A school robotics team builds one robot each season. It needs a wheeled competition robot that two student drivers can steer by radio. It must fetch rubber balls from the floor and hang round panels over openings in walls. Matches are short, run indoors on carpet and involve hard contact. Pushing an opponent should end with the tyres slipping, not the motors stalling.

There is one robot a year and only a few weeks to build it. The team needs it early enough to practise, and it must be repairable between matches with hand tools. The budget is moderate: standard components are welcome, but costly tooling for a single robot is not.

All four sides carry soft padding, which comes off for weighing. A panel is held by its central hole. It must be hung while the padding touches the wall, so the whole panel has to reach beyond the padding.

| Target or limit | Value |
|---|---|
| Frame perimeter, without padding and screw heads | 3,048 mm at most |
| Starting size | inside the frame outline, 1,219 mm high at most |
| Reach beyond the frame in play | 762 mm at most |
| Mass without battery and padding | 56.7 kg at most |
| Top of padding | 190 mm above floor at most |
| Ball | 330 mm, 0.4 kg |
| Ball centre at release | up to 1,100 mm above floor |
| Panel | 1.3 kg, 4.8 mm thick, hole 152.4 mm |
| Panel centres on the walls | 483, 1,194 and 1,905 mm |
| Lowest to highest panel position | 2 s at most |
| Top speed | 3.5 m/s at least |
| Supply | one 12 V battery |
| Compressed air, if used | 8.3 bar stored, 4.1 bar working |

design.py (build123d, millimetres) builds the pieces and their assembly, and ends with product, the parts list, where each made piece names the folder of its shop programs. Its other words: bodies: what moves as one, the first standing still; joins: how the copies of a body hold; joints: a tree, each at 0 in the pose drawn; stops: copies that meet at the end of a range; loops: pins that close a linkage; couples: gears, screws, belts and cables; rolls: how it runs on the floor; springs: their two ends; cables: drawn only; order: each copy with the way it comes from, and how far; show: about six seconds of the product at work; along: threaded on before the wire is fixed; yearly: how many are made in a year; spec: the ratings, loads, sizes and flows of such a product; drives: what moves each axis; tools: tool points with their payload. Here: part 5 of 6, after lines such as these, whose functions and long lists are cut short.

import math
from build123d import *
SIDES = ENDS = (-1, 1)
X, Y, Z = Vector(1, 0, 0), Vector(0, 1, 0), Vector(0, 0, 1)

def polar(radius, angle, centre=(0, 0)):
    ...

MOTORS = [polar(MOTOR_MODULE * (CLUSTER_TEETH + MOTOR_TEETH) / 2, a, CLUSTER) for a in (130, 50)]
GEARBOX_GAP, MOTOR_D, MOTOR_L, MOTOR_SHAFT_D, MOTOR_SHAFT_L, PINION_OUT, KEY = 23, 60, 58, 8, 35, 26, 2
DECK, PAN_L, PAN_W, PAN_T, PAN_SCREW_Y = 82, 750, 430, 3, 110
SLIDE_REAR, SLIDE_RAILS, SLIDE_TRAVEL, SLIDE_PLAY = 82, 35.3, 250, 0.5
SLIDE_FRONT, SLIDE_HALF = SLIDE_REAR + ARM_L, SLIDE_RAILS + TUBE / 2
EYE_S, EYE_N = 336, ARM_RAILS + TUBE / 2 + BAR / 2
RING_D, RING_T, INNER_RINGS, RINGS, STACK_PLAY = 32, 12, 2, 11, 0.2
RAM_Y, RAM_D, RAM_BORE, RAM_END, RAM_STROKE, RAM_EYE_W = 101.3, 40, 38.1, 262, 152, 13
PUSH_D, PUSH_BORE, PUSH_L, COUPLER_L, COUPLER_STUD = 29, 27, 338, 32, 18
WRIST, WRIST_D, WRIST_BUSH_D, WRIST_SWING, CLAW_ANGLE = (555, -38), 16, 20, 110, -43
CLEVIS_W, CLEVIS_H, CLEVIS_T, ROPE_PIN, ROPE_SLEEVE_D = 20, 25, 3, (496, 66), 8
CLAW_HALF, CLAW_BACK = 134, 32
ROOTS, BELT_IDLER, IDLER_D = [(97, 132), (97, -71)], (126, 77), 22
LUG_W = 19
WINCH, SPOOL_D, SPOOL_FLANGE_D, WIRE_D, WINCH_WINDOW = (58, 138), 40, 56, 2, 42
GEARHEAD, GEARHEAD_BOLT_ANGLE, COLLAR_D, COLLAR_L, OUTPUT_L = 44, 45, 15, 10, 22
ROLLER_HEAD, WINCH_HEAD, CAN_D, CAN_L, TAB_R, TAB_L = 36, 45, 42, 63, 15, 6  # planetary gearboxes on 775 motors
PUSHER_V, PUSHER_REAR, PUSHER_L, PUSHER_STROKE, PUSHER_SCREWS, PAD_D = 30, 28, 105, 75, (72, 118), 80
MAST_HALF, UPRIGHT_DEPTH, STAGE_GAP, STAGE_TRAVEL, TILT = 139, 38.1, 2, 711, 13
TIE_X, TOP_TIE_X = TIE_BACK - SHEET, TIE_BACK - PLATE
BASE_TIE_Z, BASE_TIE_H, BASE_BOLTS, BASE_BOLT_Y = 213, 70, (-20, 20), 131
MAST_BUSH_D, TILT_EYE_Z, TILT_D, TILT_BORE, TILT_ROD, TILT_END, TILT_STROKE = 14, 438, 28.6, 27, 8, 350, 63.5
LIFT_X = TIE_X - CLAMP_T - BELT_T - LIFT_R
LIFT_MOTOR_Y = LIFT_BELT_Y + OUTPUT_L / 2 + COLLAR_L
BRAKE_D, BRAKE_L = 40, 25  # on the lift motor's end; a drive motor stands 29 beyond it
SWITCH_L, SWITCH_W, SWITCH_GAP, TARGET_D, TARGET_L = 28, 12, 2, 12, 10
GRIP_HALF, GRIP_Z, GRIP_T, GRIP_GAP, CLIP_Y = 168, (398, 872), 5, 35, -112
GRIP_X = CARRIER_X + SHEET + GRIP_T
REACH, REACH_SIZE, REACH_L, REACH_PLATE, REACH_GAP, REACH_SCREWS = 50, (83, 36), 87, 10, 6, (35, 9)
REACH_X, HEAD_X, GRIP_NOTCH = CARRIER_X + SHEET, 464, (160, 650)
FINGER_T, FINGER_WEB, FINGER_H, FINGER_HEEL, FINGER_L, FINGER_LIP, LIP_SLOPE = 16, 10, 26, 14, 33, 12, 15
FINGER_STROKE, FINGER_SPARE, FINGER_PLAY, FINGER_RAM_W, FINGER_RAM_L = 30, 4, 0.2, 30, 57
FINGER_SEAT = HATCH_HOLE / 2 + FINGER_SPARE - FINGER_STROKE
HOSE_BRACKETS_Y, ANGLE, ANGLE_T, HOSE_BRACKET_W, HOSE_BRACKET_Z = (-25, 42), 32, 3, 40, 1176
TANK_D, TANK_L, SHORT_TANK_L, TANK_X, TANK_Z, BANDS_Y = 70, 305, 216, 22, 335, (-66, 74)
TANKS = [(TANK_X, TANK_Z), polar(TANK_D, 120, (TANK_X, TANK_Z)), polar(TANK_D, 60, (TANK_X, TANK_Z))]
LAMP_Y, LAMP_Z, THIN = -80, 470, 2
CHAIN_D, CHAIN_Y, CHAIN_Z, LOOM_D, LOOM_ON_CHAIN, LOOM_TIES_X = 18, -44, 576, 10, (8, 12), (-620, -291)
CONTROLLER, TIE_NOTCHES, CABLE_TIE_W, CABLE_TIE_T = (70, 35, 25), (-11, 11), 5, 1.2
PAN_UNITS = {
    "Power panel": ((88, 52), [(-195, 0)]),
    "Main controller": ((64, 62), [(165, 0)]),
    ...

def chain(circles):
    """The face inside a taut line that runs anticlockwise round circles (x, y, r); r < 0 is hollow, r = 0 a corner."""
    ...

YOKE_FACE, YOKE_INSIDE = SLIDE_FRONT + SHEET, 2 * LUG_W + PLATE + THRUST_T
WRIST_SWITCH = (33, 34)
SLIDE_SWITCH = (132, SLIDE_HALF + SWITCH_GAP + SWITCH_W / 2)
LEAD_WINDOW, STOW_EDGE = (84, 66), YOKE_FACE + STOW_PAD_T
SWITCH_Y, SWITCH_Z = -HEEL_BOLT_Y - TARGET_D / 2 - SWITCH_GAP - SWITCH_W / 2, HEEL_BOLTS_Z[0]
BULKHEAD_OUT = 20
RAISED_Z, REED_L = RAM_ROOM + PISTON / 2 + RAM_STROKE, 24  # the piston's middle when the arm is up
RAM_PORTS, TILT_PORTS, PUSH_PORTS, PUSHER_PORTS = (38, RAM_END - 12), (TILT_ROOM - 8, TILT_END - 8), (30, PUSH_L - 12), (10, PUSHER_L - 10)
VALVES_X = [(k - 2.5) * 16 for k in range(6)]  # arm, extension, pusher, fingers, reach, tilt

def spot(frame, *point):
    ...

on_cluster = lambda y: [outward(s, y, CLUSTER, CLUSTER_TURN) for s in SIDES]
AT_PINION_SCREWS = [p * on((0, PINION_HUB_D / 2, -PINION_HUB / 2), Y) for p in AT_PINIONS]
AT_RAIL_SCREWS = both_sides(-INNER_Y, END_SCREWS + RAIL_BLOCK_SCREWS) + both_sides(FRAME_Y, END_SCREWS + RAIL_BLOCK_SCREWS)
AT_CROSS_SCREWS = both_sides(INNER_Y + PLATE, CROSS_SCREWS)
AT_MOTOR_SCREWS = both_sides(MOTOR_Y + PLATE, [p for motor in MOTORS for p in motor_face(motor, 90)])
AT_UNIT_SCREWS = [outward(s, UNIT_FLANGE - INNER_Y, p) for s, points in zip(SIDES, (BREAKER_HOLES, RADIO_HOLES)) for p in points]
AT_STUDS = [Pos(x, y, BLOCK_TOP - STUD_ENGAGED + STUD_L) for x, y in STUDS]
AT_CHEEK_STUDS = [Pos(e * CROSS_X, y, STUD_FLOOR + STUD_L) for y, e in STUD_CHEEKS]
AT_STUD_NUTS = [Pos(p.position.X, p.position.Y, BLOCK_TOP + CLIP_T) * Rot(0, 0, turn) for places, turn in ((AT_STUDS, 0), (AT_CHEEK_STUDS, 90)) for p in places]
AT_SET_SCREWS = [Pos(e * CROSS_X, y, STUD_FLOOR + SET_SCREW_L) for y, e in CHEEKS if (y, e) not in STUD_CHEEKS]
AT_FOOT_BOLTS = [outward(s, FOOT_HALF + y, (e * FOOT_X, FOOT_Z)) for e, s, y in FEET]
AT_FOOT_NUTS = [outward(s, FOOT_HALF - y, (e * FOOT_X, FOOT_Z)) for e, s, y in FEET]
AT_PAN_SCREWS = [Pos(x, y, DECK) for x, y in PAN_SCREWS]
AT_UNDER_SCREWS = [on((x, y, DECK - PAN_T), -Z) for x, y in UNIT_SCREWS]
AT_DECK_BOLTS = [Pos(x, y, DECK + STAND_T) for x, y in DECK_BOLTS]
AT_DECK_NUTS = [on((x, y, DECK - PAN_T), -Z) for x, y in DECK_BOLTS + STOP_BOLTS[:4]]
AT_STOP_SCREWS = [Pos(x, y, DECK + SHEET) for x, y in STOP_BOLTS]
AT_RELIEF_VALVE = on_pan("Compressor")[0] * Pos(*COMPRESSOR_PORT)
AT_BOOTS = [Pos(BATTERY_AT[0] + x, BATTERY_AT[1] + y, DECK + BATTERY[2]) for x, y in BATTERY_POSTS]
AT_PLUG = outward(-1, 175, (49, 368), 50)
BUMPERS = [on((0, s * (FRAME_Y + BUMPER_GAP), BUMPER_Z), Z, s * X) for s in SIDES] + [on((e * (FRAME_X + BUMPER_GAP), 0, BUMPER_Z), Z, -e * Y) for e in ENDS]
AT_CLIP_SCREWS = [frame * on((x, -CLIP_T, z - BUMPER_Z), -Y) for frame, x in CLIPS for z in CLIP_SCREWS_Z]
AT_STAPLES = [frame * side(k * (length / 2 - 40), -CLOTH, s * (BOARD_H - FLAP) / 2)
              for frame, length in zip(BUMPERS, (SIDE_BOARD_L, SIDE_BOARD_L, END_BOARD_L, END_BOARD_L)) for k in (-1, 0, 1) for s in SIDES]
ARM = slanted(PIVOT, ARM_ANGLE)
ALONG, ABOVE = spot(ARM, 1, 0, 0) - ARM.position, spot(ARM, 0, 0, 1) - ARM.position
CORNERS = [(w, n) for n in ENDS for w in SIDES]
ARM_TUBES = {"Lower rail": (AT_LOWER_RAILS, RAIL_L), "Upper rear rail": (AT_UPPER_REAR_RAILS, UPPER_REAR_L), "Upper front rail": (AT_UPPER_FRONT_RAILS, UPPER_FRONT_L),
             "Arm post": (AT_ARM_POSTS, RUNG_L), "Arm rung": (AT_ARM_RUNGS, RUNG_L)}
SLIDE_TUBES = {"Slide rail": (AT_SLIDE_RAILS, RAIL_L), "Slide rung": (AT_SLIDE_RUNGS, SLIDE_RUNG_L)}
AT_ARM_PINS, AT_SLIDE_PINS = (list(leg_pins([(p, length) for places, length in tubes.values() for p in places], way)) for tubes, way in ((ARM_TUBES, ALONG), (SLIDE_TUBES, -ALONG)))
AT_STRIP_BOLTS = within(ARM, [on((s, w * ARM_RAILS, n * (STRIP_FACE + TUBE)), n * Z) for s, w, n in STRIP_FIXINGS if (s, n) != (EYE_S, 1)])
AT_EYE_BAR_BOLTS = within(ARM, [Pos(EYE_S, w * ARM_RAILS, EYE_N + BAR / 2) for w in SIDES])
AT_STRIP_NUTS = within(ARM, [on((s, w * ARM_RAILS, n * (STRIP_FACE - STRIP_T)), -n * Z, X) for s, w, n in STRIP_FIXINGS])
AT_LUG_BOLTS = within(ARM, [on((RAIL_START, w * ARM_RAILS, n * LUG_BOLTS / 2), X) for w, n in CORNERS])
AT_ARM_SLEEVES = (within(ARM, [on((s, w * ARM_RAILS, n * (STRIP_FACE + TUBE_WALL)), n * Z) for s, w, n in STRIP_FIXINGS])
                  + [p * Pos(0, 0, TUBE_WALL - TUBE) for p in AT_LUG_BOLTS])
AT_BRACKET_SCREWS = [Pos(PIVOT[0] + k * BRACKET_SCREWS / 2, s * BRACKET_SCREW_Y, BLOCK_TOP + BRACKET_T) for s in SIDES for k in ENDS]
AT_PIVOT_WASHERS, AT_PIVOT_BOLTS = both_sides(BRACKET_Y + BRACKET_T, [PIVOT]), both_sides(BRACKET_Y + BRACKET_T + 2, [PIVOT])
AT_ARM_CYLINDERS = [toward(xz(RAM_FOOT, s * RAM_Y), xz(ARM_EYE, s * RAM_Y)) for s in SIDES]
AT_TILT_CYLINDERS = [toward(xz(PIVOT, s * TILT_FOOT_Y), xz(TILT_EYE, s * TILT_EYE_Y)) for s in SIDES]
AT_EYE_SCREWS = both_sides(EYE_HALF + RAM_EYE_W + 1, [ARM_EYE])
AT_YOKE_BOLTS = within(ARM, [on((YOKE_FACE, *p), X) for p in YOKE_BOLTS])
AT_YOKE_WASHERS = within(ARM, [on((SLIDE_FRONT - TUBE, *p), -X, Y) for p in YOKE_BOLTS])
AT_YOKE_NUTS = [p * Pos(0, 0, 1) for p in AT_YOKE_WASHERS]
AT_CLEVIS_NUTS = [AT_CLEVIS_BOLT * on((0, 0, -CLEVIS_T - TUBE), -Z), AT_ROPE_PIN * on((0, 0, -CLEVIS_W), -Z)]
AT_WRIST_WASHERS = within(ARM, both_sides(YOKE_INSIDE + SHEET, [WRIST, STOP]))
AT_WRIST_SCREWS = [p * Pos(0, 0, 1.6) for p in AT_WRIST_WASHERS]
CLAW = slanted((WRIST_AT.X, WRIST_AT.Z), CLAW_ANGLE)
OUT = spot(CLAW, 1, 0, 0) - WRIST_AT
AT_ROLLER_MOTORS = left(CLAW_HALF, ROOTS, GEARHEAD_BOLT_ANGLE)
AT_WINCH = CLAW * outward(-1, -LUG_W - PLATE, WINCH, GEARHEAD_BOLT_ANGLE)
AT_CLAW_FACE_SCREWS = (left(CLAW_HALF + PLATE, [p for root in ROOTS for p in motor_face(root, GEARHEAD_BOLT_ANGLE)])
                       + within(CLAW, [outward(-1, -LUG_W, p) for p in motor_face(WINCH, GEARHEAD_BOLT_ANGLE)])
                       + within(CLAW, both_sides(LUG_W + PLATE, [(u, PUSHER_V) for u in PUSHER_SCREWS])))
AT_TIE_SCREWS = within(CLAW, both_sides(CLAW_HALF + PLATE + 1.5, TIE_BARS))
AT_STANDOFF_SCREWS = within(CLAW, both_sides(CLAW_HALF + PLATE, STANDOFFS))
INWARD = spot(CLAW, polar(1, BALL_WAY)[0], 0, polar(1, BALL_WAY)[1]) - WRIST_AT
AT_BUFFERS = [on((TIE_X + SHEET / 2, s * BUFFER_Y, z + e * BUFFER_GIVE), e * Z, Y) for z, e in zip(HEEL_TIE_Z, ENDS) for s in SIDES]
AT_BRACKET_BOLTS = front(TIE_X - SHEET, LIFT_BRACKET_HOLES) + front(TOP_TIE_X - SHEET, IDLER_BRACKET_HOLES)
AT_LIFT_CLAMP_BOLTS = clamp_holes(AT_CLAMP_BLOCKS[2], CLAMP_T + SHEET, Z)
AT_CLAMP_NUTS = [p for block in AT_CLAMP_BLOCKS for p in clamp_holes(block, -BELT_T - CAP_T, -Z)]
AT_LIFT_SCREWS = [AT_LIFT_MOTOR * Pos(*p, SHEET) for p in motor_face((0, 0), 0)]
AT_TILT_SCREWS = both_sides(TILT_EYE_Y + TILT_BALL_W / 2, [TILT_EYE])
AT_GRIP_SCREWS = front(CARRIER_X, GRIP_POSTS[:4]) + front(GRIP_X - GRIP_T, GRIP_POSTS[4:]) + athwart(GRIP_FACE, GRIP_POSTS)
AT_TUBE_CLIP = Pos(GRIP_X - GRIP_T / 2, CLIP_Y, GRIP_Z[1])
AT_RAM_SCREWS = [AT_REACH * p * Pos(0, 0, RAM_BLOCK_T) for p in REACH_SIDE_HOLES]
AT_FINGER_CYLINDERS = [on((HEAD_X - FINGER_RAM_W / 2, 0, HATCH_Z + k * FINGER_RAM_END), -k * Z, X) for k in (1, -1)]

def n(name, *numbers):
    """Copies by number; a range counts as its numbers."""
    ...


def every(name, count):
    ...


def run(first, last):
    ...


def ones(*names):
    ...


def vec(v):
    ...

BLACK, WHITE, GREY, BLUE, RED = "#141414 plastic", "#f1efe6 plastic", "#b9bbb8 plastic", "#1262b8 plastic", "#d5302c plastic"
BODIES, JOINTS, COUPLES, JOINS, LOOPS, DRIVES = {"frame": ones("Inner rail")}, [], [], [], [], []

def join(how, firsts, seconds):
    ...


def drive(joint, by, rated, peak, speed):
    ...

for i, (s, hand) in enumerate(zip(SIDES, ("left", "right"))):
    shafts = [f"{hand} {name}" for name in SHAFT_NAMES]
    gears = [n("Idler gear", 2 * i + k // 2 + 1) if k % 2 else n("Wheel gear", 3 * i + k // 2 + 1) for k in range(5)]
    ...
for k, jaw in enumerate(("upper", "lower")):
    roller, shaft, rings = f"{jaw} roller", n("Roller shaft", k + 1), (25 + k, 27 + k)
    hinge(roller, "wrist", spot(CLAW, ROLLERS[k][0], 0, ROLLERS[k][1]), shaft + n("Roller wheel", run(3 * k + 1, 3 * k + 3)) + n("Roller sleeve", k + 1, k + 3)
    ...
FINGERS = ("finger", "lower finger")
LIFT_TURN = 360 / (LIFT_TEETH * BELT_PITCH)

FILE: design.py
COUPLES += [
    # The rope's lever runs from 69 over 119 to 68; this is the mean ratio
    {"follows": "spool", "drive": "wrist", "ratio": -4.9, "cable": True},
    {"follows": "belt idler", "drive": "upper roller", "between": ones("Idler outer ring", "Tip pulley"), "belt": "Upper belt-1"},
    {"follows": "lift pulley", "drive": "lift", "ratio": -LIFT_TURN, "between": ones("Lift pulley") + n("Clamp block", 3), "belt": "Lift belt-1"},
    {"follows": "lift idler", "drive": "lift pulley", "between": ones("Idler pulley", "Lift pulley"), "belt": "Lift belt-1"},
    {"follows": "lower cascade idler", "drive": "lift", "ratio": -LIFT_TURN, "between": n("Idler pulley", 2) + n("Clamp block", 1), "belt": "Cascade belt-1"},
    {"follows": "upper cascade idler", "drive": "lower cascade idler", "between": n("Idler pulley", 3, 2), "belt": "Cascade belt-1"},
    {"follows": "inner stage", "drive": "lift", "ratio": 1, "between": n("Clamp block", 2, 1), "belt": "Cascade belt-1"},
]

# Cylinders at 4.1 bar: rated where they are weakest, peak where strongest. Arm and tilt have two each, and name the left one for both
drive("arm", ones("Arm cylinder", "Arm piston"), 125, 200, 50)
drive("extension", ones("Slide piston", "Slide cylinder"), 200, 235, 250)
drive("pusher", ones("Pusher cylinder", "Pusher piston"), 96, 128, 250)
drive("tilt", ones("Tilt cylinder", "Tilt piston"), 115, 125, 15)
drive("reach", ones("Reach piston", "Reach cylinder"), 96, 128, 200)
for k, name in enumerate(FINGERS, 1):
    drive(name, n("Finger cylinder", k) + n("Finger piston", k), 62, 82, 200)
# The controllers limit the winch to 20 A, 30 at peak, and the lift to 15 A, 20 at peak, which rope and belts bear. The rope only raises the claw.
drive("wrist", ones("Winch motor", "Winch output"), 24, 36, 230)
drive("lift", ones("Lift motor", "Lift output"), 300, 400, 565)

STOPS = [{"joint": joint, "at": end, "between": n(f"{name} piston", k) + n(f"{name} cylinder", k)}
         for joint, name, k, stroke in (("extension", "Slide", 1, SLIDE_TRAVEL), ("pusher", "Pusher", 1, PUSHER_STROKE), ("reach", "Reach", 1, REACH),
                                        (FINGERS[0], "Finger", 1, FINGER_STROKE), (FINGERS[1], "Finger", 2, FINGER_STROKE)) for end in (0, stroke)]
# Rubber takes both ends of the lift, and through the cascade belt those of the inner stage, whose pads stay 4 apart.
STOPS += [{"joint": "lift", "at": 0, "between": ones("Lift buffer", "Base tie")}, {"joint": "lift", "at": STAGE_TRAVEL, "between": n("Lift buffer", 3) + ones("Top tie")},
          {"joint": "wrist", "at": 0, "between": ones("Claw lug", "Wrist buffer")}, {"joint": "wrist", "at": WRIST_SWING, "between": ones("Claw lug", "Stow pad")}]

# Tubes are driven onto the legs of their connectors, then pinned or bolted.
for ring_corners, ring_rails, across_tubes, up_tubes in (
        (every("Arm corner", 4), every("Lower rail", 2) + every("Upper rear rail", 2), every("Arm rung", 2), every("Arm post", 2)),
        (n("Arm corner", run(5, 8)), every("Lower rail", 2) + every("Upper front rail", 2), n("Arm rung", 3, 4), n("Arm rung", 5, 6)),
        (every("Slide corner", 4), every("Slide rail", 4), every("Slide rung", 2), n("Slide rung", 3, 4)),
        (every("Yoke corner", 4), every("Slide rail", 4), ones("Yoke rung", "Clevis rung"), n("Yoke rung", 2, 3))):
    for tubes in (ring_rails, [across_tubes[k // 2] for k in range(4)], up_tubes * 2):
        join("press", ring_corners, tubes)
for tubes in (every("Upper rear rail", 2), every("Upper front rail", 2), n("Arm rung", 7)):
    join("press", every("Arm tee", 2), tubes)
for pin, tubes in (("Arm pin", ARM_TUBES), ("Slide pin", SLIDE_TUBES)):
    pinned = [tube for name, (places, _) in tubes.items() for tube in every(name, len(places)) for _ in ENDS]
    join("press", every(pin, len(pinned)), pinned)
join("press", every("Arm bush", 2) + every("Wrist bush", 2) + every("Mast bush", 2), every("Arm lug", 2) + every("Claw lug", 2) + every("Mast upright", 2))
join("press", every("Tube insert", 4), every("Cross tube", 2) * 2)
join("crimp", every("Rivet nut", 2), every("Mast upright", 2))
join("glue", ones("Power injector") + every("Cable holder", 2), ones("Inner rail") + n("Arm rung", 2, 7))  # they stick on by foam tape
join("glue", every("Stow pad", 2), ones("Wrist yoke"))
join("glue", every("Lift buffer", 4), ones("Heel tie"))
join("glue", every("Sponge pad", 4), ones("Head plate"))
join("clamp", ones("Tube clip"), ones("Grip back"))
join("tie", n("Arm cylinder", 2) + ones("Reed switch"), ones("Reed tie"))
join("rests", ones("Battery"), ones("Belly pan"))
join("tie", ones("Battery strap"), ones("Battery"))  # it closes on itself by hook and loop
for i in (1, 2):
    join("tie", n("Drive motor", 2 * i - 1, 2 * i) * 2, n("Motor tie", 2 * i - 1) * 2 + n("Motor tie", 2 * i) * 2)
    join("clamp", ones("Short tank") + every("Tank", 2) + n("Tank stand", i) + ones("Lamp bracket"), n("Tank band", i))


# ---------------------------------------------------------------- order of assembly
def put(names, way=None, travel=None, **more):
    return [{"put": list(names), **({"from": vec(way), "travel": travel} if way else {}), **more}]


def led(names, *moves):
    """Brought in by several straight moves, listed from its place outward."""
    return put(names, path=[vec(move) for move in moves])


def each(names, way, travel):
    return [step for name in names for step in put([name], way, travel)]


def fit(name, places, travel, numbers=None):
    """Each comes in along its own axis; those that point the same way share a step."""
    ways = {}
    for k in numbers or run(1, len(places)):
        ways.setdefault(tuple(vec(places[k - 1].z_axis.direction)), []).append(f"{name}-{k}")
    return [step for way, names in ways.items() for step in put(names, Vector(way), travel)]


def group(name, steps, way, travel):
    return [{"group": name, "steps": steps}, *put([f"@{name}"], way, travel)]


def bearings(numbers, way):
    return [step for k in numbers for step in put(n("Bearing outer ring", k) + n("Bearing inner ring", k), way, 12)]


def inner_side(i, s):
    return (put(n("Inner rail", i + 1)) + put(n("End plate", 2 * i + 1, 2 * i + 2) + n("Rail block", 2 * i + 1, 2 * i + 2), s * Y, 20)
            + fit("Rail screw", AT_RAIL_SCREWS, 20, run(8 * i + 1, 8 * i + 8)) + bearings([2 * i + 22], s * Y))


def gearbox_side(i, s, hand):
    motors, wheels = (2 * i + 1, 2 * i + 2), run(3 * i + 1, 3 * i + 3)
    gearbox = put(n("Motor plate", i + 1)) + bearings([2 * i + 21], s * Y)
    for k in motors:
        gearbox += put(n("Drive motor", k) + n("Drive rotor", k), -s * Y, 40)
    gearbox += fit("Motor screw", AT_MOTOR_SCREWS, 15, run(4 * i + 1, 4 * i + 4)) + put(n("Motor pinion", *motors), s * Y, 30) + fit("Pinion screw", AT_PINION_SCREWS, 6, motors)
    steps = put(n("Pinion shaft", i + 1), s * Y, 50) + put(n("Cluster gear", i + 1), -s * Y, 32) + put(n("Cross pin", i + 1), on_cluster(0)[i].x_axis.direction, 22)
    steps += led(n("Gearbox spacer", *wheels), -s * 40 * Y, 160 * Z) + group(f"{hand} gearbox", gearbox, -s * Y, 40) + led(n("Gearbox screw", *wheels), -s * 100 * Y, 160 * Z)
    return steps + put(n("Motor controller", 7 + i), Z, 30) + put(n("Motor tie", *motors), in_place="tied")


def wheel_side(i, s, hand):
    """Each axle is pressed into its inner bearing on the bench; that goes into the rail by its flange."""
    idlers, wheels = (2 * i + 1, 2 * i + 2), run(3 * i + 1, 3 * i + 3)
    steps = [step for k in run(5 * i + 1, 5 * i + 5) for step in group(f"axle {k}", put(n("Axle", k)) + bearings([k], -s * Y), s * Y, 20)]
    steps += put(n("Wheel gear", wheels), s * Y, 110) + put(n("Idler gear", *idlers), s * Y, 110) + put(n("Axle sleeve", *idlers), s * Y, 100)
    for k in wheels:
        steps += put(n("Rim", k) + n("Tyre", k), s * Y, 100)
    steps += group(f"{hand} outer rail", put(n("Outer rail", i + 1)) + bearings(run(5 * i + 11, 5 * i + 15), -s * Y), s * Y, 20)
    return steps + fit("Rail screw", AT_RAIL_SCREWS, 20, run(8 * i + 17, 8 * i + 24))


def bar_of(first, tube, second):
    return put(first) + put(tube, -Y, 22) + put(second, -Y, 22)


def ring_of(name, corner, start, across_tubes, up_tubes):
    return (bar_of(n(corner, start), across_tubes[:1], n(corner, start + 1)) + put(up_tubes, ABOVE, 22)
            + group(f"{name} top", bar_of(n(corner, start + 2), across_tubes[1:], n(corner, start + 3)), ABOVE, 22))


def bushed(name, bush, k, way):
    return group(f"{name.lower()} {k}", put(n(name, k)) + put(n(bush, k), Y, 30), way, 30)


CHASSIS_STEPS = (
    inner_side(1, 1)
    + [step for k in (1, 2) for step in group(f"cross tube {k}", put(n("Cross tube", k)) + put(n("Tube insert", k), -Y, 20) + put(n("Tube insert", k + 2), Y, 20), -Y, 20)]
    + put(ones("Front cross tube", "Rear cross tube") + every("Cross bar", 4), -Y, 20) + fit("Cross screw", AT_CROSS_SCREWS, 24, run(9, 16))
    + put(ones("Belly pan"), -Y, 440) + fit("Pan screw", AT_PAN_SCREWS, 15) + put(every("Foot cheek", 8), -Y, 440)
    + group("left inner rail", inner_side(0, -1), -Y, 20) + fit("Cross screw", AT_CROSS_SCREWS, 24, run(1, 8))
    + fit("Set screw", AT_SET_SCREWS, 32) + fit("Cheek stud", AT_CHEEK_STUDS, 32) + fit("Bumper stud", AT_STUDS, 20)
    + put(every("Battery stop", 4), Z, 130) + fit("Stop screw", AT_STOP_SCREWS, 20)
    + put(ones("Power panel", "Main controller", "Voltage module", "Air module", "Compressor", "Pressure block", "Regulator", "Valve manifold")
          + every("Motor controller", 6), Z, 140) + put(ones("Relief valve"), Z, 14)
    + put(ones("Main breaker", "Breaker button"), Y, 30) + put(ones("Radio"), -Y, 20) + fit("Unit screw", AT_UNIT_SCREWS, 40) + put(ones("Power injector"), Y, 20)
    + fit("Under screw", AT_UNDER_SCREWS, 15) + gearbox_side(0, -1, "left") + gearbox_side(1, 1, "right")
    + put(every("Tank stand", 2), Z, 140) + fit("Deck bolt", AT_DECK_BOLTS, 15) + fit("Deck nut", AT_DECK_NUTS, 12))

TANK_STEPS = (
    each(ones("Short tank") + every("Tank", 2), Z, 80) + put(every("Tank fitting", 3), -Y, 14) + put(n("Tank fitting", 4, 5, 6), Y, 14)
    + group("lamp", put(ones("Lamp bracket")) + put(ones("Lamp base", "Lamp lens"), -Y, 30) + put(ones("Lamp nut"), Y, 24), Z, 30) + put(every("Tank band", 2), in_place="opened"))


def finger(k):
    """Screwed to its cylinder, it comes through the head plate's window from behind, and slides out along its slot."""
    inward = AT_FINGER_CYLINDERS[k - 1].z_axis.direction
    steps = put(n("Finger cylinder", k) + n("Finger piston", k)) + put(n("Moving finger", k), inward, 10) + put(n("Rod screw", k), inward, 28)
    return [{"group": f"finger {k}", "steps": steps}, *led([f"@finger {k}"], inward * (FINGER_SEAT + (FINGER_HEEL - FINGER_H) / 2), -40 * X)]


GRIP_STEPS = (
    put(every("Carrier packer", 2), X, 20) + put(every("Carrier sleeve", 2), X, 45)
    + group("gripper", put(ones("Carrier")) + put(ones("Grip back"), X, 20) + put(every("Grip standoff", 6), X, 20) + fit("Grip screw", AT_GRIP_SCREWS, 20, run(1, 6))
            + group("reach", put(ones("Reach cylinder", "Reach piston")) + put(n("Ram block", 1), -Y, 10) + put(n("Ram block", 2), Y, 10) + fit("Ram screw", AT_RAM_SCREWS, 24), X, 45)
            + put(every("Reach screw", 4), -X, 15) + put(ones("Tube clip"), Z, 14), X, 20)
    + put(every("Inner bolt", 6), -X, 80) + put(n("Inner nut", run(5, 10)), X, 14) + put(n("Block screw", 3, 4), X, 15)
    + put(every("Carrier washer", 2), -X, 5) + put(every("Carrier bolt", 2), -X, 80) + put(every("Carrier nut", 2), X, 14)
    + put(ones("Grip face"), X, 70) + fit("Grip screw", AT_GRIP_SCREWS, 20, run(7, 12))
    + group("head", put(ones("Head plate")) + finger(1) + finger(2) + put(every("Finger screw", 4), X, 15) + put(every("Sponge pad", 4), X, 10), X, 80)
    + put(every("Head screw", 4), X, 15))


def belt_clamp(k, way):
    return put(n("Clamp block", k), way, 8) + put(n("Clamp plate", k), -way, 8) + put(n("Clamp bolt", 2 * k - 1, 2 * k), way, 28) + put(n("Clamp nut", 2 * k - 1, 2 * k), -way, 10)


def sleeved_uprights(name, first, count, more=lambda k, s: []):
    """Each upright gets its sleeves on the bench."""
    return [step for k, s in zip((1, 2), SIDES) for step in group(
        f"{name.lower()} {k}", put(n(name, k)) + put(n("Mast crush sleeve", run(first + count * (k - 1), first + count * k - 1)), -X, 42) + more(k, s), X, 60)]


MAST_STEPS = (
    put(ones("Top tie")) + put(every("Tie packer", 2), X, 20) + put(n("Slide pad", 1, 2), X, 20)
    + sleeved_uprights("Mast upright", 1, 2, lambda k, s: put(n("Mast bush", k) + n("Rivet nut", k), s * Y, 30))
    + sleeved_uprights("Stage upright", 5, 3) + put(n("Slide pad", 5, 6, 9, 10), -X, 20)
    + sleeved_uprights("Inner upright", 11, 2) + put(n("Slide pad", 13, 14, 17, 18), -X, 20) + put(n("Slide pad", 3, 4, 7, 8, 11, 12, 15, 16, 19, 20), X, 20)
    + put(every("Top bolt", 6), -X, 70) + put(every("Mast nut", 6), X, 12) + put(every("Pad bolt", 12), -X, 65) + put(every("Pad nut", 12), X, 14)
    + put(n("Tie packer", 3, 4), -X, 20) + put(ones("Head tie", "Crown tie"), -X, 20) + put(every("Stage bolt", 6), -X, 70) + put(every("Stage nut", 6), X, 12)
    + group("heel", put(ones("Heel tie")) + fit("Lift buffer", AT_BUFFERS, 20), -X, 20) + put(ones("Base tie", "Camera bracket"), -X, 50)
    + put(ones("Switch target"), -X, 20) + put(ones("Target bolt"), -X, 75)
    + put(every("Base bolt", 4) + every("Heel bolt", 5) + every("Crown bolt", 4), -X, 70) + put(every("Sleeve washer", 14), X, 16) + put(every("Sleeve nut", 14), X, 16)
    + put(ones("Lift bracket", "Idler bracket") + n("Limit switch", 2), -X, 20) + fit("Bracket bolt", AT_BRACKET_BOLTS, 20) + put(n("Mast nut", run(7, 10)), X, 10)
    + put(n("Switch screw", 3, 4), -X, 15)
    + put(ones("Lift motor", "Lift output"), Y, 36) + fit("Lift screw", AT_LIFT_SCREWS, 15) + put(ones("Lift pulley"), -Y, 26) + put(n("Output washer", 4), -Y, 5)
    + put(n("Output screw", 4), -Y, 15)
    + put(ones("Slot washer"), -Y, 5) + put(ones("Idler pulley", "Idler core"), -Y, 10) + put(ones("Lift idler bolt"), -Y, 45)
    + put(n("Slot washer", 2), Y, 16) + put(ones("Pulley nut"), Y, 14) + put(n("Clamp block", 3), -X, 10)
    + put(ones("Lift belt"), in_place="wound")
    + put(n("Clamp plate", 3), -X, 8) + fit("Lift clamp bolt", AT_LIFT_CLAMP_BOLTS, 34) + fit("Clamp nut", AT_CLAMP_NUTS, 12, (5, 6))
    + put(n("Slot washer", 3), -X, 5) + put(every("Cascade bolt", 2), -X, 65) + put(every("Mast spacer", 2), X, 60)
    + group("cascade", put(n("Idler pulley", 2) + n("Idler core", 2)) + put(n("Idler pulley", 3) + n("Idler core", 3), Z, 20) + put(ones("Cascade belt"), in_place="wound")
            + belt_clamp(1, Y) + belt_clamp(2, -Y), X, 60)
    + put(n("Pulley nut", 2, 3), X, 16) + put(n("Block screw", 1, 2), -X, 15) + GRIP_STEPS
    + put(every("Hose bracket", 2), -X, 20) + put(every("Hose bolt", 4), -X, 15) + put(every("Inner nut", 4), X, 8) + put(ones("Camera"), -Z, 10) + put(ones("Camera screw"), Z, 14)
    + put(every("Bulkhead", 2), -Z, 16) + put(every("Bulkhead nut", 2), Z, 12))

SLIDE_STEPS = (
    ring_of("slide front", "Yoke corner", 1, ones("Yoke rung", "Clevis rung"), n("Yoke rung", 2, 3)) + put(ones("Wrist yoke"), ALONG, 10)
    + fit("Yoke bolt", AT_YOKE_BOLTS, 44) + fit("Yoke washer", AT_YOKE_WASHERS, 14) + fit("Yoke nut", AT_YOKE_NUTS, 14)
    + put(ones("Rope clevis"), ABOVE, 10) + put(ones("Clevis bolt"), ABOVE, 55) + put(ones("Rope sleeve"), ABOVE, 15) + put(ones("Rope pin"), -Y, 34)
    + fit("Clevis nut", AT_CLEVIS_NUTS, 12)
    + put(ones("Limit switch") + every("Stow pad", 2), ALONG, 10) + put(every("Switch screw", 2), ALONG, 15)
    + put(ones("Slide cylinder", "Slide piston"), -ALONG, 40) + put(ones("Cylinder screw"), ALONG, 24) + put(ones("Rod coupler"), -ALONG, 20)
    + group("wrist stop", put(n("Wrist shaft", 2)) + put(ones("Wrist buffer"), Y, 100), -ABOVE, 30)
    + fit("Wrist washer", AT_WRIST_WASHERS, 5, (2, 4)) + fit("Wrist screw", AT_WRIST_SCREWS, 24, (2, 4)) + put(every("Slide rail", 4), -ALONG, 22)
    + group("slide rear", ring_of("slide rear", "Slide corner", 1, every("Slide rung", 2), n("Slide rung", 3, 4)), -ALONG, 22) + fit("Slide pin", AT_SLIDE_PINS, 28))


def ring_stack(k, s):
    """Rings, tilt cylinder and bracket go onto one end of the pivot shaft."""
    rings = [f"White ring-{(k - 1) * (RINGS // 2) + i // 2 + 1}" if i % 2 else f"Blue ring-{(k - 1) * (RINGS - RINGS // 2) + i // 2 + 1}" for i in range(RINGS)]
    return (each(rings[:INNER_RINGS], s * Y, 160) + put([f"Tilt {part}-{k}" for part in ("cylinder", "piston", "foot ball", "eye ball")], s * Y, 140)
            + each(rings[INNER_RINGS:], s * Y, 120) + put(n("Pivot bracket", k), s * Y, 10))

ARM_STEPS = (
    ring_of("arm rear", "Arm corner", 1, every("Arm rung", 2), every("Arm post", 2)) + put(ones("Arm plate"), -ALONG, 10)
    + bushed("Arm lug", "Arm bush", 1, -ALONG) + bushed("Arm lug", "Arm bush", 2, -ALONG)
    + fit("Arm crush sleeve", AT_ARM_SLEEVES, 26, run(13, 16)) + fit("Lug bolt", AT_LUG_BOLTS, 50) + put(every("Lower rail", 2) + every("Upper rear rail", 2), ALONG, 22)
    + group("arm tees", bar_of(n("Arm tee", 1), n("Arm rung", 7), n("Arm tee", 2)), ALONG, 22) + put(every("Upper front rail", 2), ALONG, 22)
    + group("arm front", ring_of("arm front", "Arm corner", 5, n("Arm rung", 3, 4), n("Arm rung", 5, 6)), ALONG, 22) + fit("Arm pin", AT_ARM_PINS, 28)
    + [step for k, (w, e) in enumerate(CORNERS, 1) for step in led(n("Guide strip", k), -e * 10 * ABOVE, -w * 45 * Y)]
    + fit("Arm crush sleeve", AT_ARM_SLEEVES, 26, run(1, 12)) + put(ones("Eye bar"), ABOVE, 10)
    + fit("Strip bolt", AT_STRIP_BOLTS, 50) + fit("Eye bar bolt", AT_EYE_BAR_BOLTS, 70) + fit("Strip nut", AT_STRIP_NUTS, 12)
    + put(n("Limit switch", 3), -ABOVE, 10) + put(n("Switch screw", 5, 6), -ABOVE, 15)
    + group("inner box", SLIDE_STEPS, ALONG, 450) + put(ones("Coupler nut"), -ALONG, 16) + put(every("Cable holder", 2), ABOVE, 10)
    + put(ones("Pivot shaft"), -Y, 300) + ring_stack(1, -1) + ring_stack(2, 1) + fit("Pivot washer", AT_PIVOT_WASHERS, 5) + fit("Pivot bolt", AT_PIVOT_BOLTS, 24))

# The claw is stacked on its hinge shaft, so that the springs are on their mandrels before anything winds them.
sprung = lambda k, way: put(n("Wrist spacer", k), way, 70) + put(n("Wrist spring", k), way, 70)
CLAW_STEPS = (
    put(ones("Claw lug")) + put(ones("Wrist bush"), Y, 10) + put(ones("Winch motor", "Winch output"), Y, 36) + fit("Claw face screw", AT_CLAW_FACE_SCREWS, 15, (5, 6))
    + put(ones("Spool"), -Y, 26) + put(n("Output washer", 3), -Y, 5) + put(n("Output screw", 3), -Y, 15) + put(ones("Pusher cylinder", "Pusher piston"), -Y, 10)
    + put(ones("Wrist shaft"), -Y, 80) + put(every("Tie bar", 2), -Y, 170) + put(ones("Tie spacer"), -Y, 160) + sprung(2, -Y) + sprung(3, -Y)
    + group("claw lug 2", put(n("Claw lug", 2)) + put(n("Wrist bush", 2), Y, 10), -Y, 120) + fit("Claw face screw", AT_CLAW_FACE_SCREWS, 15, run(7, 10))
    + put(ones("Pusher pad"), OUT, 10) + put(ones("Pad screw"), OUT, 20) + put(n("Tie sleeve", 1, 2), Y, 115) + put(n("Tie sleeve", 3, 4), -Y, 115)
    + sprung(1, Y) + sprung(4, -Y) + put(n("Thrust washer", 1), Y, 6) + put(n("Thrust washer", 2), -Y, 6)
    + group("left jaw", put(ones("Jaw plate")) + bearings((27, 28), Y) + put(n("Roller motor", 1) + n("Roller output", 1), Y, 36)
            + put(n("Roller motor", 2) + n("Roller output", 2), Y, 36)
            + fit("Claw face screw", AT_CLAW_FACE_SCREWS, 15, run(1, 4)), -Y, 110)
    + put(n("Tie washer", 3, 4), -Y, 5) + fit("Tie screw", AT_TIE_SCREWS, 24, (3, 4)) + put(every("Jaw standoff", 3), Y, 10)
    + fit("Standoff screw", AT_STANDOFF_SCREWS, 20, run(4, 6))
    + put(every("Roller shaft", 2), Y, 45) + put(n("Roller sleeve", 3, 4), Y, 275) + [step for k in (3, 2, 1) for step in put(n("Roller wheel", k, k + 3), Y, 220)]
    + put(n("Roller sleeve", 1, 2), Y, 70)
    + group("right jaw", put(ones("Far jaw plate")) + bearings((25, 26), -Y), Y, 15)
    + put(n("Tie washer", 1, 2), Y, 5) + fit("Tie screw", AT_TIE_SCREWS, 24, (1, 2)) + fit("Standoff screw", AT_STANDOFF_SCREWS, 20, run(1, 3))
    + put(every("Root pulley", 2) + every("Tip pulley", 2) + ones("Idler spacer"), -Y, 28) + put(every("Output washer", 2), -Y, 5) + put(every("Output screw", 2), -Y, 15)
    + put(n("Cross pin", 3, 4), OUT, 22)
    + put(ones("Idler inner ring", "Idler outer ring"), -Y, 10) + put(ones("Idler screw"), -Y, 34) + put(ones("Idler nut"), Y, 14)
    + put(ones("Upper belt", "Lower belt"), in_place="wound"))


def bumper(k, kind, number):
    way = BUMPERS[k].y_axis.direction
    steps = (put(n(f"{kind} board", number)) + put(n("Bumper clip", 2 * k + 1, 2 * k + 2), -way, 10) + fit("Clip screw", AT_CLIP_SCREWS, 20, run(4 * k + 1, 4 * k + 4))
             + each(n(f"{kind} noodle", 2 * number - 1, 2 * number), way, 20) + put(n(f"{kind} cover", number), in_place="wound")
             + fit("Staple", AT_STAPLES, 14, run(6 * k + 1, 6 * k + 6)))
    return [{"group": f"bumper {k + 1}", "steps": steps}, *led([f"@bumper {k + 1}"], 36 * Z, 45 * way)]


# The foot bolts are driven through the inner rails' windows, before the wheels go on.
ORDER = (
    CHASSIS_STEPS + group("mast", MAST_STEPS, Z, 130) + put(ones("Arm cylinder", "Arm piston"), Z, 45) + put(n("Arm cylinder", 2) + n("Arm piston", 2), Z, 45)
    + put(ones("Reed switch"), AT_ARM_CYLINDERS[1].x_axis.direction, 30) + put(ones("Reed tie"), in_place="tied")
    + fit("Foot bolt", AT_FOOT_BOLTS, 95) + fit("Foot nut", AT_FOOT_NUTS, 18) + wheel_side(0, -1, "left") + wheel_side(1, 1, "right")
    + group("ball arm", ARM_STEPS, Z, 330) + fit("Bracket screw", AT_BRACKET_SCREWS, 24) + fit("Eye screw", AT_EYE_SCREWS, 30) + fit("Tilt screw", AT_TILT_SCREWS, 30) + TANK_STEPS
    + bumper(0, "Side", 1) + bumper(1, "Side", 2) + bumper(2, "End", 1) + bumper(3, "End", 2) + fit("Stud nut", AT_STUD_NUTS, 32)
    + group("claw", CLAW_STEPS, ALONG, 90) + fit("Wrist washer", AT_WRIST_WASHERS, 5, (1, 3)) + fit("Wrist screw", AT_WRIST_SCREWS, 24, (1, 3))
    + put(ones("Battery", "Plus boot", "Minus boot"), Z, 450) + put(ones("Battery strap"), in_place="tied")
    + put(ones("Battery plug", "Robot plug"), -Y, 30) + put(ones("Ball"), -INWARD, 100))

# ---------------------------------------------------------------- cables and air lines
def fast_to(body, *points, frame=Location()):
    return [(body, spot(frame, *p)) for p in points]


def deck(*points):
    return fast_to("frame", *points)


def laid(corners):
    """The way through corners, each rounded as widely as its two legs allow."""
    legs = [b - a for (_, a), (_, b) in zip(corners, corners[1:])]
    room = [leg.length / (1 if k in (0, len(legs) - 1) else 2) for k, leg in enumerate(legs)]
    ahead = legs[0].normalized()
    sideways = (Y if abs(ahead.Z) > 0.9 else Z).cross(ahead).normalized()
    way = [(*corners[0], ahead, sideways)]
    for k, (body, corner) in enumerate(corners[1:-1]):
        back, after = min(room[k], room[k + 1], 70), legs[k + 1].normalized()
        turned = sideways - (ahead + after) * (sideways.dot(after) / (1 + ahead.dot(after)))
        way += [(body, corner - ahead * back, ahead, sideways), (body, corner + after * back, after, turned)]
        ahead, sideways = after, turned
    way.append((*corners[-1], ahead, sideways))
    return [here for here, following in zip(way, way[1:]) if (here[1] - following[1]).length > 0.5] + way[-1:]


def coiled(phase):
    """One strand of the spring hose that runs up the mast; phase is its place at the top, in quarter turns. All start on the arm's side.

    The whole coil stretches as the lift rises. For each stage one turn is drawn straight"""
    steps, way = round(4 * COIL.length / COIL_PITCH), []
    for k in range((steps - phase + 1) % 4, steps + 1):
        centre, along, a = COIL @ (k / steps), COIL % (k / steps), math.radians(90 * (k - steps + phase))
        first = Y.cross(along).normalized()
        out, height = first * math.cos(a) + along.cross(first) * math.sin(a), centre.Z - COIL_PITCH * phase
        body = "frame" if centre.X < 195 else "tilt" if height < 620 else "lift" if height < 840 else "inner stage"
        way.append((body, centre + out * COIL_R, (along.cross(out) * COIL_R + along * COIL_PITCH / math.tau).normalized(), along))
    for stage in ("lift", "inner stage"):
        k = [body for body, *_ in way].index(stage)
        way[k - 1:k + 4] = [(body, point, along, along.cross(ahead).normalized()) for body, point, ahead, along in (way[k - 1], way[k + 3])]
    return way


def cable(d, colours, way, starts=None, ends=None):
    """One strand of each colour, side by side; starts and ends give each strand corners of its own."""
    for k, colour in enumerate(colours):
        first, last = (laid(corners[k]) if corners else [] for corners in (starts, ends))
        strand = first + [(body, point + sideways * d * (k - (len(colours) - 1) / 2), ahead, None) for body, point, ahead, sideways in way] + last
        CABLES.append({"d": d, "finish": colour, "through": [[body, [round(c, 1) for c in point], vec(ahead)] for body, point, ahead, _ in strand]})


def lead(kind, *stretches, **forks):
    cable(*kind, laid(sum(stretches, [])), **forks)


def tabs(motor, head):
    """The last straights to both tabs of a claw motor."""
    end = -head - CAN_L - TAB_L
    return [fast_to("wrist", *[(*polar(s * TAB_R, GEARHEAD_BOLT_ANGLE), z) for z in (end - 10, end)], frame=motor) for s in SIDES]


def outlet(valve, y):
    """An outlet of the valve manifold."""
    return PAN_UNITS["Valve manifold"][1][0][0] + VALVES_X[valve], y, DECK + 52


def terminal(k, s):
    """A pair of lever terminals on side s of the power panel."""
    return PAN_UNITS["Power panel"][1][0][0] + k * 18 - 68, s * 59, DECK + 30


def rising(point, height):
    return [point, (*point[:2], height)]


def hop(start, end, height, *between):
    """From one upward socket to another."""
    return deck(*rising(start, height), *between, *rising(end, height)[::-1])


LIVE, RETURN, PHASE, CAN_BUS, NETWORK = "#c62a32 rubber", "black rubber", "white rubber", "#d9cf3a rubber", "#3b3d40 rubber"
HIGH_AIR, COIL_AIR, ARM_AIR, WHITE_AIR = "#d0303c plastic", "#1f4796 plastic", "#5cc3cf plastic", WHITE
PLUS_120, MINUS_120, POWER_40, POWER_10, PHASES = (8, [LIVE]), (8, [RETURN]), (3.4, [LIVE, RETURN]), (2, [LIVE, RETURN]), (3.2, [LIVE, RETURN, PHASE])
SIGNAL, CAN, DATA, HIGH_TUBE, WHITE_TUBE, THIN_TUBE = (3, [RETURN]), (1.6, [CAN_BUS, "#3f9a45 rubber"]), (4.5, [NETWORK]), (6.35, [HIGH_AIR]), (6.35, [WHITE_AIR]), (4, [ARM_AIR])
VALVE_PAIR, BLACK_PAIR, WHITE_TWIN = (1.6, [LIVE, RETURN]), (3.4, [RETURN] * 2), (4, [WHITE_AIR] * 2)
COIL_R, COIL_PITCH = 19.5, 33
COIL = Edge.make_spline([Vector(p) for p in ((-153, -105, 315), (-157, -105, 400), (-154, -105, 462), (-118, -100, 487), (-55, -55, 472), (5, -16, 460), (70, -18, 457),
                                             (140, -45, 444), (190, -66, 495), (206, -70, 616), (217, -70, 756), (229, -70, 896), (251, -70, 1014), (268, -70, 1097))])
# The drag chain and the wrapped loom arch over the arm to the claw. Each is fast only at the outer box's front and at the claw, and its loop rolls forward as the arm extends.
CHAIN = ([("arm", x, CHAIN_Y, z) for x, z in ((-480, 549), (-357, 497), (-252, 424), (-144, 530))]
         + [("extension", x, CHAIN_Y, CHAIN_Z) for x in (-163, -440)] + [("wrist", -755, CHAIN_Y, CHAIN_Z)])
LOOM_Y, LOOM_TOP = -12, (CHAIN_Y + LOOM_ON_CHAIN[0], CHAIN_Z + LOOM_ON_CHAIN[1])
LOOM = ([("arm", -446, LOOM_Y, 552), ("extension", -304, LOOM_Y, 466), ("extension", -246, -24, 522)]
        + [("extension", x, *LOOM_TOP) for x in (-252, -440)] + [("wrist", -748, *LOOM_TOP)])
over_arm = lambda run, aside=0: [(body, Vector(x, y + aside, z)) for body, x, y, z in run]
on_arm = lambda *points: fast_to("arm", *points, frame=ARM)
on_slide = lambda *points: fast_to("extension", *points, frame=ARM)
on_claw = lambda *points: fast_to("wrist", *points, frame=CLAW)


def up_the_arm(k, last=len(CHAIN)):
    """Strand k of those that go round the pivot, along the arm's far side and through the drag chain."""
    w, lane = -14 - 9 * k, 3.5 * (k - 1.5)
    return on_arm((-28, w, -10), (-28, w, 86), (290, w, 86), (EYE_S, w, 108), (500, w, 88), (500, -CHAIN_Y + lane, 88)) + over_arm(CHAIN[1:last], -lane)


# Supply rails
#   12 V, 120 A: battery, battery plug, main breaker (the stop button, in the live lead), power panel; 6 AWG.
#   12 V, 40 A: one breaker of the panel for each of the eight motor controllers (60 A); 12 AWG pairs.
#   12 V, 10 A: panel to main controller.   12 V, 20 A: panel to air module (compressor 10 A, valves 0.5 A, lift brake 0.4 A) and voltage module.
#   12 V, 2 A, regulated: voltage module, power injector, radio.   5 V, 0.5 A: main controller to camera, by USB.
#   5 V, 20 mA: the signal port that reads a switch or an encoder also feeds it, by two cores of the same lead.
#   Air at 8.3 bar: compressor, relief valve, three tanks in a row, pressure block, regulator. At 4.1 bar: regulator, valve manifold, nine cylinders.
# Drivers and inputs
#   Controllers 1 and 7: left drive motors; 2 and 8: right drive motors; 3: lift motor. Three phases and an encoder lead each.
#   Controller 4: upper roller, through the drag chain; 5: lower roller, by the hanging lead; 6: winch, through the drag chain.
#   Winch encoder and wrist switch: controller 6, by two signal leads in the drag chain. Lift switch and slide switch: main controller.
#   Reed switch on the right arm cylinder: controller 6.
#   Air module: compressor, pressure switch, the lift motor's brake, and both coils of six valves. Their detents keep them as they are when the power is cut, so no cylinder starts a stroke.
#   Main controller: signal lamp, camera, radio, and CAN to all controllers, air module and panel.
CABLES = []
on_plug = lambda *points: fast_to("plug", *[(x, y, 0) for x, y in points], frame=AT_PLUG)
MINUS_POST, PLUS_POST = (tuple(spot(boot, 0, 0, 28)) for boot in AT_BOOTS)
lead(PLUS_120, deck(*rising(PLUS_POST, 312), (135, -182, 350), (188, -178, 385), (150, -175, 445)), on_plug((66, 8), (41, 8)))
lead(MINUS_120, deck(*rising(MINUS_POST, 303), (20, -163, 308), (110, -165, 345), (170, -166, 378), (142, -168, 432)), on_plug((66, -8), (41, -8)))
lead(PLUS_120, on_plug((-41, 8), (-70, 8)), deck((-150, -178, 305), (-235, -180, 290), (-235, -180, 177)))
lead(MINUS_120, on_plug((-41, -8), (-66, -8)), deck((-70, -200, 312), (-235, -172, 334), (-250, -140, 160), (-111, 12, 160), (-111, 12, 120)))
lead(PLUS_120, deck((-188, -180, 170), (-150, -180, 170), (-111, -70, 148), (-111, -12, 148), (-111, -12, 120)))

PORT_Z = DECK + CONTROLLER[2] - 4
for s in SIDES:
    (x7, _, z), (x6, _, _), (x5, _, _) = (terminal(k, s) for k in (7, 6, 5))
    front_x, rear_x, motor_z, top = MOTORS[0][0], MOTORS[1][0], MOTORS[0][1], MOTORS[0][1] + MOTOR_D / 2
    lead(POWER_40, deck(terminal(7, s), (x7, s * 77, z), (20, s * 77, 92), (148, s * 82, 92), (148, s * 130, 94), (165, s * 130, 94)))
    lead(POWER_40, deck(terminal(6, s), (x6, s * 86, z), (146, s * 86, 120), (140, s * 100, top - 10), (140, s * 165, top + 12), (174, s * 165, top + 12)))
    lead(PHASES, deck((235, s * 130, 94), (256, s * 130, 94), (256, s * 140, 140), (front_x, s * 140, 140), (front_x, s * 140, motor_z - MOTOR_D / 2)))
    lead(PHASES, deck((244, s * 165, top + 12), (290, s * 165, top + 12), (290, s * 165, motor_z), (rear_x + MOTOR_D / 2, s * 165, motor_z)))
    lead(SIGNAL, deck(*rising((192, s * 130, PORT_Z), 125), (front_x, s * 112, 160), (front_x, s * 112, motor_z), (front_x, s * 129, motor_z)))
    lead(SIGNAL, deck(*rising((217, s * 165, top + 21), top + 36), (rear_x, s * 112, top + 30), (rear_x, s * 112, motor_z), (rear_x, s * 129, motor_z)))
lead(POWER_40, deck(terminal(5, -1), (x5, -80, z), (x5 + 40, -80, 132), (110, -80, 132), (200, -80, 94), (260, -80, 94)))
lead(PHASES, deck((330, -80, 94), (348, -80, 94), (348, -70, 152)), fast_to("tilt", (LIFT_X, 80, 152), (LIFT_X, 80, BASE_TIE_Z - MOTOR_D / 2)))
lead(SIGNAL, deck(*rising((303, -80, PORT_Z), 160)), fast_to("tilt", (LIFT_X - 12, 64, 160), (LIFT_X - 12, 64, BASE_TIE_Z - 27)))
for k, y, x in ((4, -110, -191), (3, -165, -182), (4, 110, -191)):
    start = terminal(k, math.copysign(1, y))
    lead(POWER_40, deck(start, (start[0], start[1] * 1.4, z), (x, y, 94), (-215, y, 94)))

# To the claw
FLAG_W = CLAW_HALF - ROLLER_HEAD - CAN_L - TAB_L + 2  # the upper motor's tabs face the lug, and take flag terminals
lead(POWER_40, deck((-285, -110, 94), (-305, -110, 94), (-305, -85, 140), (-130, 14, 172)), up_the_arm(0), on_claw((52, FLAG_W, ROOTS[0][1])),
     ends=[on_claw(*[(ROOTS[0][0] - back, FLAG_W, ROOTS[0][1] + s * TAB_R) for back in (14, 2.5)]) for s in SIDES])
lead(POWER_40, deck((-285, 110, 94), (-305, 110, 94), (-305, 85, 140), (-130, 32, 172)), up_the_arm(2),
     on_claw((62, 48, 104), (LEAD_WINDOW[0] + 4, 52, 64), (LEAD_WINDOW[0] + 4, -110, 64), (20, -116, 62), (14, -172, 92), (34, -176, 122)), ends=tabs(AT_WINCH, WINCH_HEAD))
lead(SIGNAL, deck(*rising((-242, 110, PORT_Z), 150), (-130, 23, 172)), up_the_arm(1),
     on_claw((62, 42, 106), (LEAD_WINDOW[0] - 5, 44, 64), (LEAD_WINDOW[0] - 5, -56, 64), (104, -56, WINCH[1]), (WINCH[0] + GEARHEAD / 2, -56, WINCH[1])))
lead(SIGNAL, deck(*rising((-246, 113, PORT_Z), 160), (-130, 41, 172)), up_the_arm(3, 6), on_slide((YOKE_FACE + 4, -CHAIN_Y, 94), *[(YOKE_FACE + 4, WRIST_SWITCH[0], WRIST_SWITCH[1] + up) for up in (40, 14)]))
# The lower roller's lead is fast at the top of the arm. From there it hangs free, and a loop between the jaw plates pays out for extension and wrist.
lead(BLACK_PAIR, deck((-285, -165, 94), (-325, -165, 94), (-305, -100, 170), (-130, -36, 186)),
     on_arm((-30, 36, -10), (-30, 36, 84), (290, 36, 84), (EYE_S, 38, 112), (366, 87, 100)), on_slide((340, 87, 40), (340, 87, -25), (367, 87, -90)),
     fast_to("wrist", (-594, -90, 330), (-665, -70, 280)), on_claw((120, -20, -118), (110, -118, -110), (80, -118, -56), (ROOTS[1][0], -14, ROOTS[1][1])),
     ends=tabs(AT_ROLLER_MOTORS[1], ROLLER_HEAD))
lead((CHAIN_D, [RETURN]), over_arm(CHAIN))
lead((LOOM_D, [RETURN]), over_arm(LOOM))
# Two white ties bind the loom to the chain.
TIE_LOOP = (Plane.YZ * chain([(CHAIN_Y, CHAIN_Z, CHAIN_D / 2 + 1), (*LOOM_TOP, LOOM_D / 2 + 1)])).outer_wire()
for x in LOOM_TIES_X:
    cable(2, [WHITE], [("extension", TIE_LOOP @ (k / 12) + x * X, TIE_LOOP % (k / 12), X) for k in range(13)])
# The winch's wire rope lies twice round the spool, which is 20 times as thick, and runs straight to a thimble on the clevis pin.
ROPE_TURNS = [("spool" if k else "wrist", CLAW * Pos(WINCH[0], -5 - k / 4, WINCH[1]) * Rot(0, 45 * k - 139, 0)) for k in range(19, -1, -1)]
ROPE = [(body, spot(place, (SPOOL_D + WIRE_D) / 2, 0, 0), place.z_axis.direction, Y) for body, place in ROPE_TURNS]
cable(WIRE_D, ["steel"], ROPE + laid([ROPE[-1][:2], *on_slide((ROPE_PIN[0] + ROPE_SLEEVE_D / 2, 0, ROPE_PIN[1]))])[-1:])

# Control
SOCKET_Z, HEADER_Z, MODULE_Z, PANEL_Z = DECK + 30, DECK + 29, DECK + 21, DECK + 24
lead(POWER_10, hop((-284, -20, PANEL_Z), (103, -44, SOCKET_Z), 142, (-200, -42, 142), (40, -44, 142)))
lead(POWER_10, hop((-284, 0, PANEL_Z), (-314, -17, MODULE_Z), 124))
lead(POWER_10, hop((-284, 20, PANEL_Z), (-178, 141, MODULE_Z), 132, (-270, 80, 132)))
lead(POWER_10, deck(*rising((-334, -17, MODULE_Z), 125), (-328, -165, 125), (-343, -170, 197), (-343, -194, 197)))
lead(POWER_10, deck(*rising((-118, 179, MODULE_Z), 119), (-75, 170, 119)))
lead(POWER_10, deck(*rising((-135, 179, MODULE_Z), 166), (-90, 110, 166), (120, 70, 166), (200, 60, 122), (247, 60, 122)))
for k in range(len(VALVES_X)):
    x, height = outlet(k, 0)[0], 140 + 3 * k
    lead(VALVE_PAIR, deck(*rising((8 * k - 142, 141, MODULE_Z), height), (x, 66, height), (x, 52, 112), (x, 32, 112)))
    lead(VALVE_PAIR, deck(*rising((8 * k - 138, 141, MODULE_Z), height + 4), (x + 8, 66, height + 4), (x + 8, -50, 140), (x, -54, 112), (x, -32, 112)))
lead(DATA, deck(*rising((103, 22, SOCKET_Z), 176), (-90, 52, 176), (-283, 40, 160), (-283, -135, 170), (-327, -160, 197), (-327, -194, 197)))
lead(DATA, deck((-318, -205, 205), (-290, -205, 205), (-290, -150, 178), (-295, 150, 178), (-290, 185, 253), (-308, 204, 253), (-308, 204, 226)))
lead(POWER_10, deck(*rising((135, -60, HEADER_Z), 300), (112, -60, 440), (TANK_X + 45, LAMP_Y + 20, LAMP_Z), (TANK_X + 7, LAMP_Y + 20, LAMP_Z)))
lead(SIGNAL, deck(*rising((190, -60, HEADER_Z), 170)), fast_to("tilt", (300, -62, 200), (TIE_X - 4, SWITCH_Y, 200), (TIE_X - 4, SWITCH_Y, SWITCH_Z - SWITCH_L / 2)))
lead(SIGNAL, deck(*rising((135, 60, HEADER_Z), 265), (-40, 70, 265)),
     on_arm((-24, -86, 20), (20, -86, 35), (165, -86, 35), (165, -SLIDE_SWITCH[1], 35), (SLIDE_SWITCH[0] + SWITCH_L / 2, -SLIDE_SWITCH[1], 35)))
lead(SIGNAL, deck(*rising((-254, 113, PORT_Z), 128), (-254, 140, 128), (-300, 142, 215)),
     fast_to("right arm cylinder", (25, 0, 150), (25, 0, RAISED_Z - REED_L / 2), frame=AT_ARM_CYLINDERS[1]))
BRAKE_Y = LIFT_MOTOR_Y + 50 + MOTOR_L + BRAKE_L / 2
lead(VALVE_PAIR, deck(*rising((-168, 179, MODULE_Z), 140), (-120, 206, 150), (100, 206, 150), (140, 170, 166), (280, 170, 166)),
     fast_to("tilt", (LIFT_X, BRAKE_Y, 160), (LIFT_X, BRAKE_Y, BASE_TIE_Z - BRAKE_D / 2)))
HIGH_PORT = MOTORS[0][1] + MOTOR_D / 2 + CONTROLLER[2] - 4
lead(CAN, hop((103, -22, SOCKET_Z), (287, -80, PORT_Z), 126))
lead(CAN, hop((295, -80, PORT_Z), (208, -130, PORT_Z), 120))
lead(CAN, hop((200, -130, PORT_Z), (199, -165, HIGH_PORT), 118)[:2] + deck((200, -105, 150), (195, -120, 285), (199, -165, 285), (199, -165, HIGH_PORT)))
lead(CAN, hop((208, -165, HIGH_PORT), (208, 165, HIGH_PORT), 280))
lead(CAN, hop((200, 130, PORT_Z), (199, 165, HIGH_PORT), 118)[:2] + deck((200, 105, 150), (195, 120, 285), (199, 165, 285), (199, 165, HIGH_PORT)))
lead(CAN, hop((208, 130, PORT_Z), (-162, 141, MODULE_Z), 130, (160, 92, 130), (60, 92, 176), (-140, 100, 176)))
lead(CAN, hop((-152, 179, MODULE_Z), (-250, 110, PORT_Z), 118))
lead(CAN, hop((-258, 110, PORT_Z), (-258, -110, PORT_Z), 136))
lead(CAN, hop((-250, -110, PORT_Z), (-250, -165, PORT_Z), 118))
lead(CAN, hop((-258, -165, PORT_Z), (-284, -40, PANEL_Z), 124))

# Stored air
(LOW_X, LOW_Z), (FRONT_X, HIGH_Z), (REAR_X, _) = TANKS
MOUTH, FAR_MOUTH = SHORT_TANK_L / 2 + 7, TANK_L - SHORT_TANK_L / 2 + 7
lead(HIGH_TUBE, deck(tuple(spot(AT_RELIEF_VALVE, 0, 0, 26)), (48, 170, 260), (LOW_X, 170, LOW_Z), (LOW_X, MOUTH, LOW_Z)))
lead(HIGH_TUBE, deck((LOW_X, -MOUTH, LOW_Z), (LOW_X, -MOUTH - 22, LOW_Z), (FRONT_X, -MOUTH - 22, HIGH_Z), (FRONT_X, -MOUTH, HIGH_Z)))
lead(HIGH_TUBE, deck((FRONT_X, FAR_MOUTH, HIGH_Z), (FRONT_X, FAR_MOUTH + 32, HIGH_Z), (REAR_X, FAR_MOUTH + 32, HIGH_Z), (REAR_X, FAR_MOUTH, HIGH_Z)))
lead(HIGH_TUBE, deck((REAR_X, -MOUTH, HIGH_Z), (REAR_X, -MOUTH - 22, HIGH_Z), (112, -130, HIGH_Z), (140, -60, 320), (240, 15, 125), (265, 20, 93), (265, 48, 93)))
lead(HIGH_TUBE, deck((265, 72, 93), (265, 98, 93), (215, 98, 115), (158, 105, 135), (162, 152, 112), (136, 152, 106)))
lead(HIGH_TUBE, deck((94, 132, 100), (64, 125, 100), (64, 0, 92), (38, 0, 92)))

# Working air
for k, s in enumerate(SIDES):
    hand = ("left", "right")[k]
    ram = lambda port, out: fast_to(f"{hand} arm cylinder", (RAM_D / 2 + 12 + out, 0, RAM_PORTS[port]), (RAM_D / 2 + 12, 0, RAM_PORTS[port]), frame=AT_ARM_CYLINDERS[k])
    tilter = lambda port, out: fast_to(f"{hand} tilt cylinder", (TILT_D / 2 + 7 + out, 0, TILT_PORTS[port]), (TILT_D / 2 + 7, 0, TILT_PORTS[port]), frame=AT_TILT_CYLINDERS[k])
    lead(WHITE_TUBE, deck(*rising(outlet(0, s * 8), 166), (-100, s * 92, 166), (-250, s * 100, 150)), ram(0, 35))
    lead(WHITE_TUBE, deck(*rising(outlet(0, s * 24), 156), (-90, s * 112, 150), (-240, s * 125, 140), (-290, s * 132, 210)),
         fast_to(f"{hand} arm cylinder", (-288, s * 128, 300)), ram(1, 24))
    lead(WHITE_TUBE, deck(*rising(outlet(5, s * 24), 185), (60, s * 70, 185)), fast_to(f"{hand} tilt cylinder", (126, s * 112, 235)), tilter(0, 30))
    lead(WHITE_TUBE, deck(*rising(outlet(5, s * 8), 200), (120, s * 70, 215)), fast_to(f"{hand} tilt cylinder", (205, s * 104, 285)), tilter(1, 30))
CAP_S, NOSE_S, PORT_OUT = *[SLIDE_FRONT - p for p in PUSH_PORTS], PUSH_D / 2 + 7
lead(THIN_TUBE, deck(*rising(outlet(1, -8), 215)), on_arm((-36, 24, 84), (270, 24, 82), (318, 50, 82), (322, 82, 84)),
     on_slide((326, 80, 0), (295, 79, -48), (215, 79, -56), (NOSE_S, 79, -20), (NOSE_S, 48, 0), (NOSE_S, PORT_OUT, 0)))
lead(THIN_TUBE, deck(*rising(outlet(1, 8), 225)), on_arm((-36, -4, 90), (290, -4, 88), (EYE_S, -4, 110), (390, -52, 96)),
     on_slide((440, -56, 90), (453, -56, 193), (482, -56, 193), (482, -56, 125), (CAP_S + 1, -52, 66), (CAP_S, 58, 60), (CAP_S, 58, 0), (CAP_S, PORT_OUT, 0)))
ELBOW_V, WINDOW_V = PUSHER_V + LUG_W + 4, LEAD_WINDOW[1] + 7
for s, port in zip(SIDES, PUSHER_PORTS):
    y, u = LOOM_Y + 2 * s, LEAD_WINDOW[0] + 4 * s
    lead(THIN_TUBE, deck(*rising(outlet(2, s * 8), 205), (-100, y + 22, 250)), on_arm((-10, -y, 86), (290, -y, 84), (EYE_S, -y, 102), (400, -y, 82), (462, -y, 82), (462, -y, 110)),
         over_arm(LOOM, 2 * s), on_claw((66 + 3 * s, 36, 108), (u, 36, WINDOW_V), (u, 4, WINDOW_V), (u + 14 * s, 0, ELBOW_V), (PUSHER_REAR + port - 5.5 * s, 0, ELBOW_V)))

# Two twin spring hoses climb to the crown, with the camera's lead wound in; the coil's top and all that it feeds ride on the inner stage.
# White twins go on to the fingers and the reach. Where two cylinders share a valve, the push-in tees are left out
ELBOW_X, ELBOW_Z, (NEAR_ELBOW, FAR_ELBOW), UNION = TIE_X - BULKHEAD_OUT, HOSE_BRACKET_Z - 14, HOSE_BRACKETS_Y, (244, 2, 1104)
on_stage = lambda *points: fast_to("inner stage", *points)
on_reach = lambda *points: fast_to("reach", *points)
HOSE_ENDS = [on_stage((ELBOW_X - 12, -76, 1140), (ELBOW_X, -60, ELBOW_Z), (ELBOW_X, NEAR_ELBOW - 11, ELBOW_Z)), on_stage((240, -13, 1110), UNION)]
lead(WHITE_TWIN, on_stage(UNION, (268, 50, 1078), (284, 100, 1095), (ELBOW_X, 108, ELBOW_Z), (ELBOW_X, FAR_ELBOW + 11, ELBOW_Z)))
ELBOW_BACK, GAP_X, CLIP_X, CLIP_Z = HEAD_X - FINGER_RAM_W - 7, GRIP_X + 17, AT_TUBE_CLIP.position.X, GRIP_Z[1] + 9
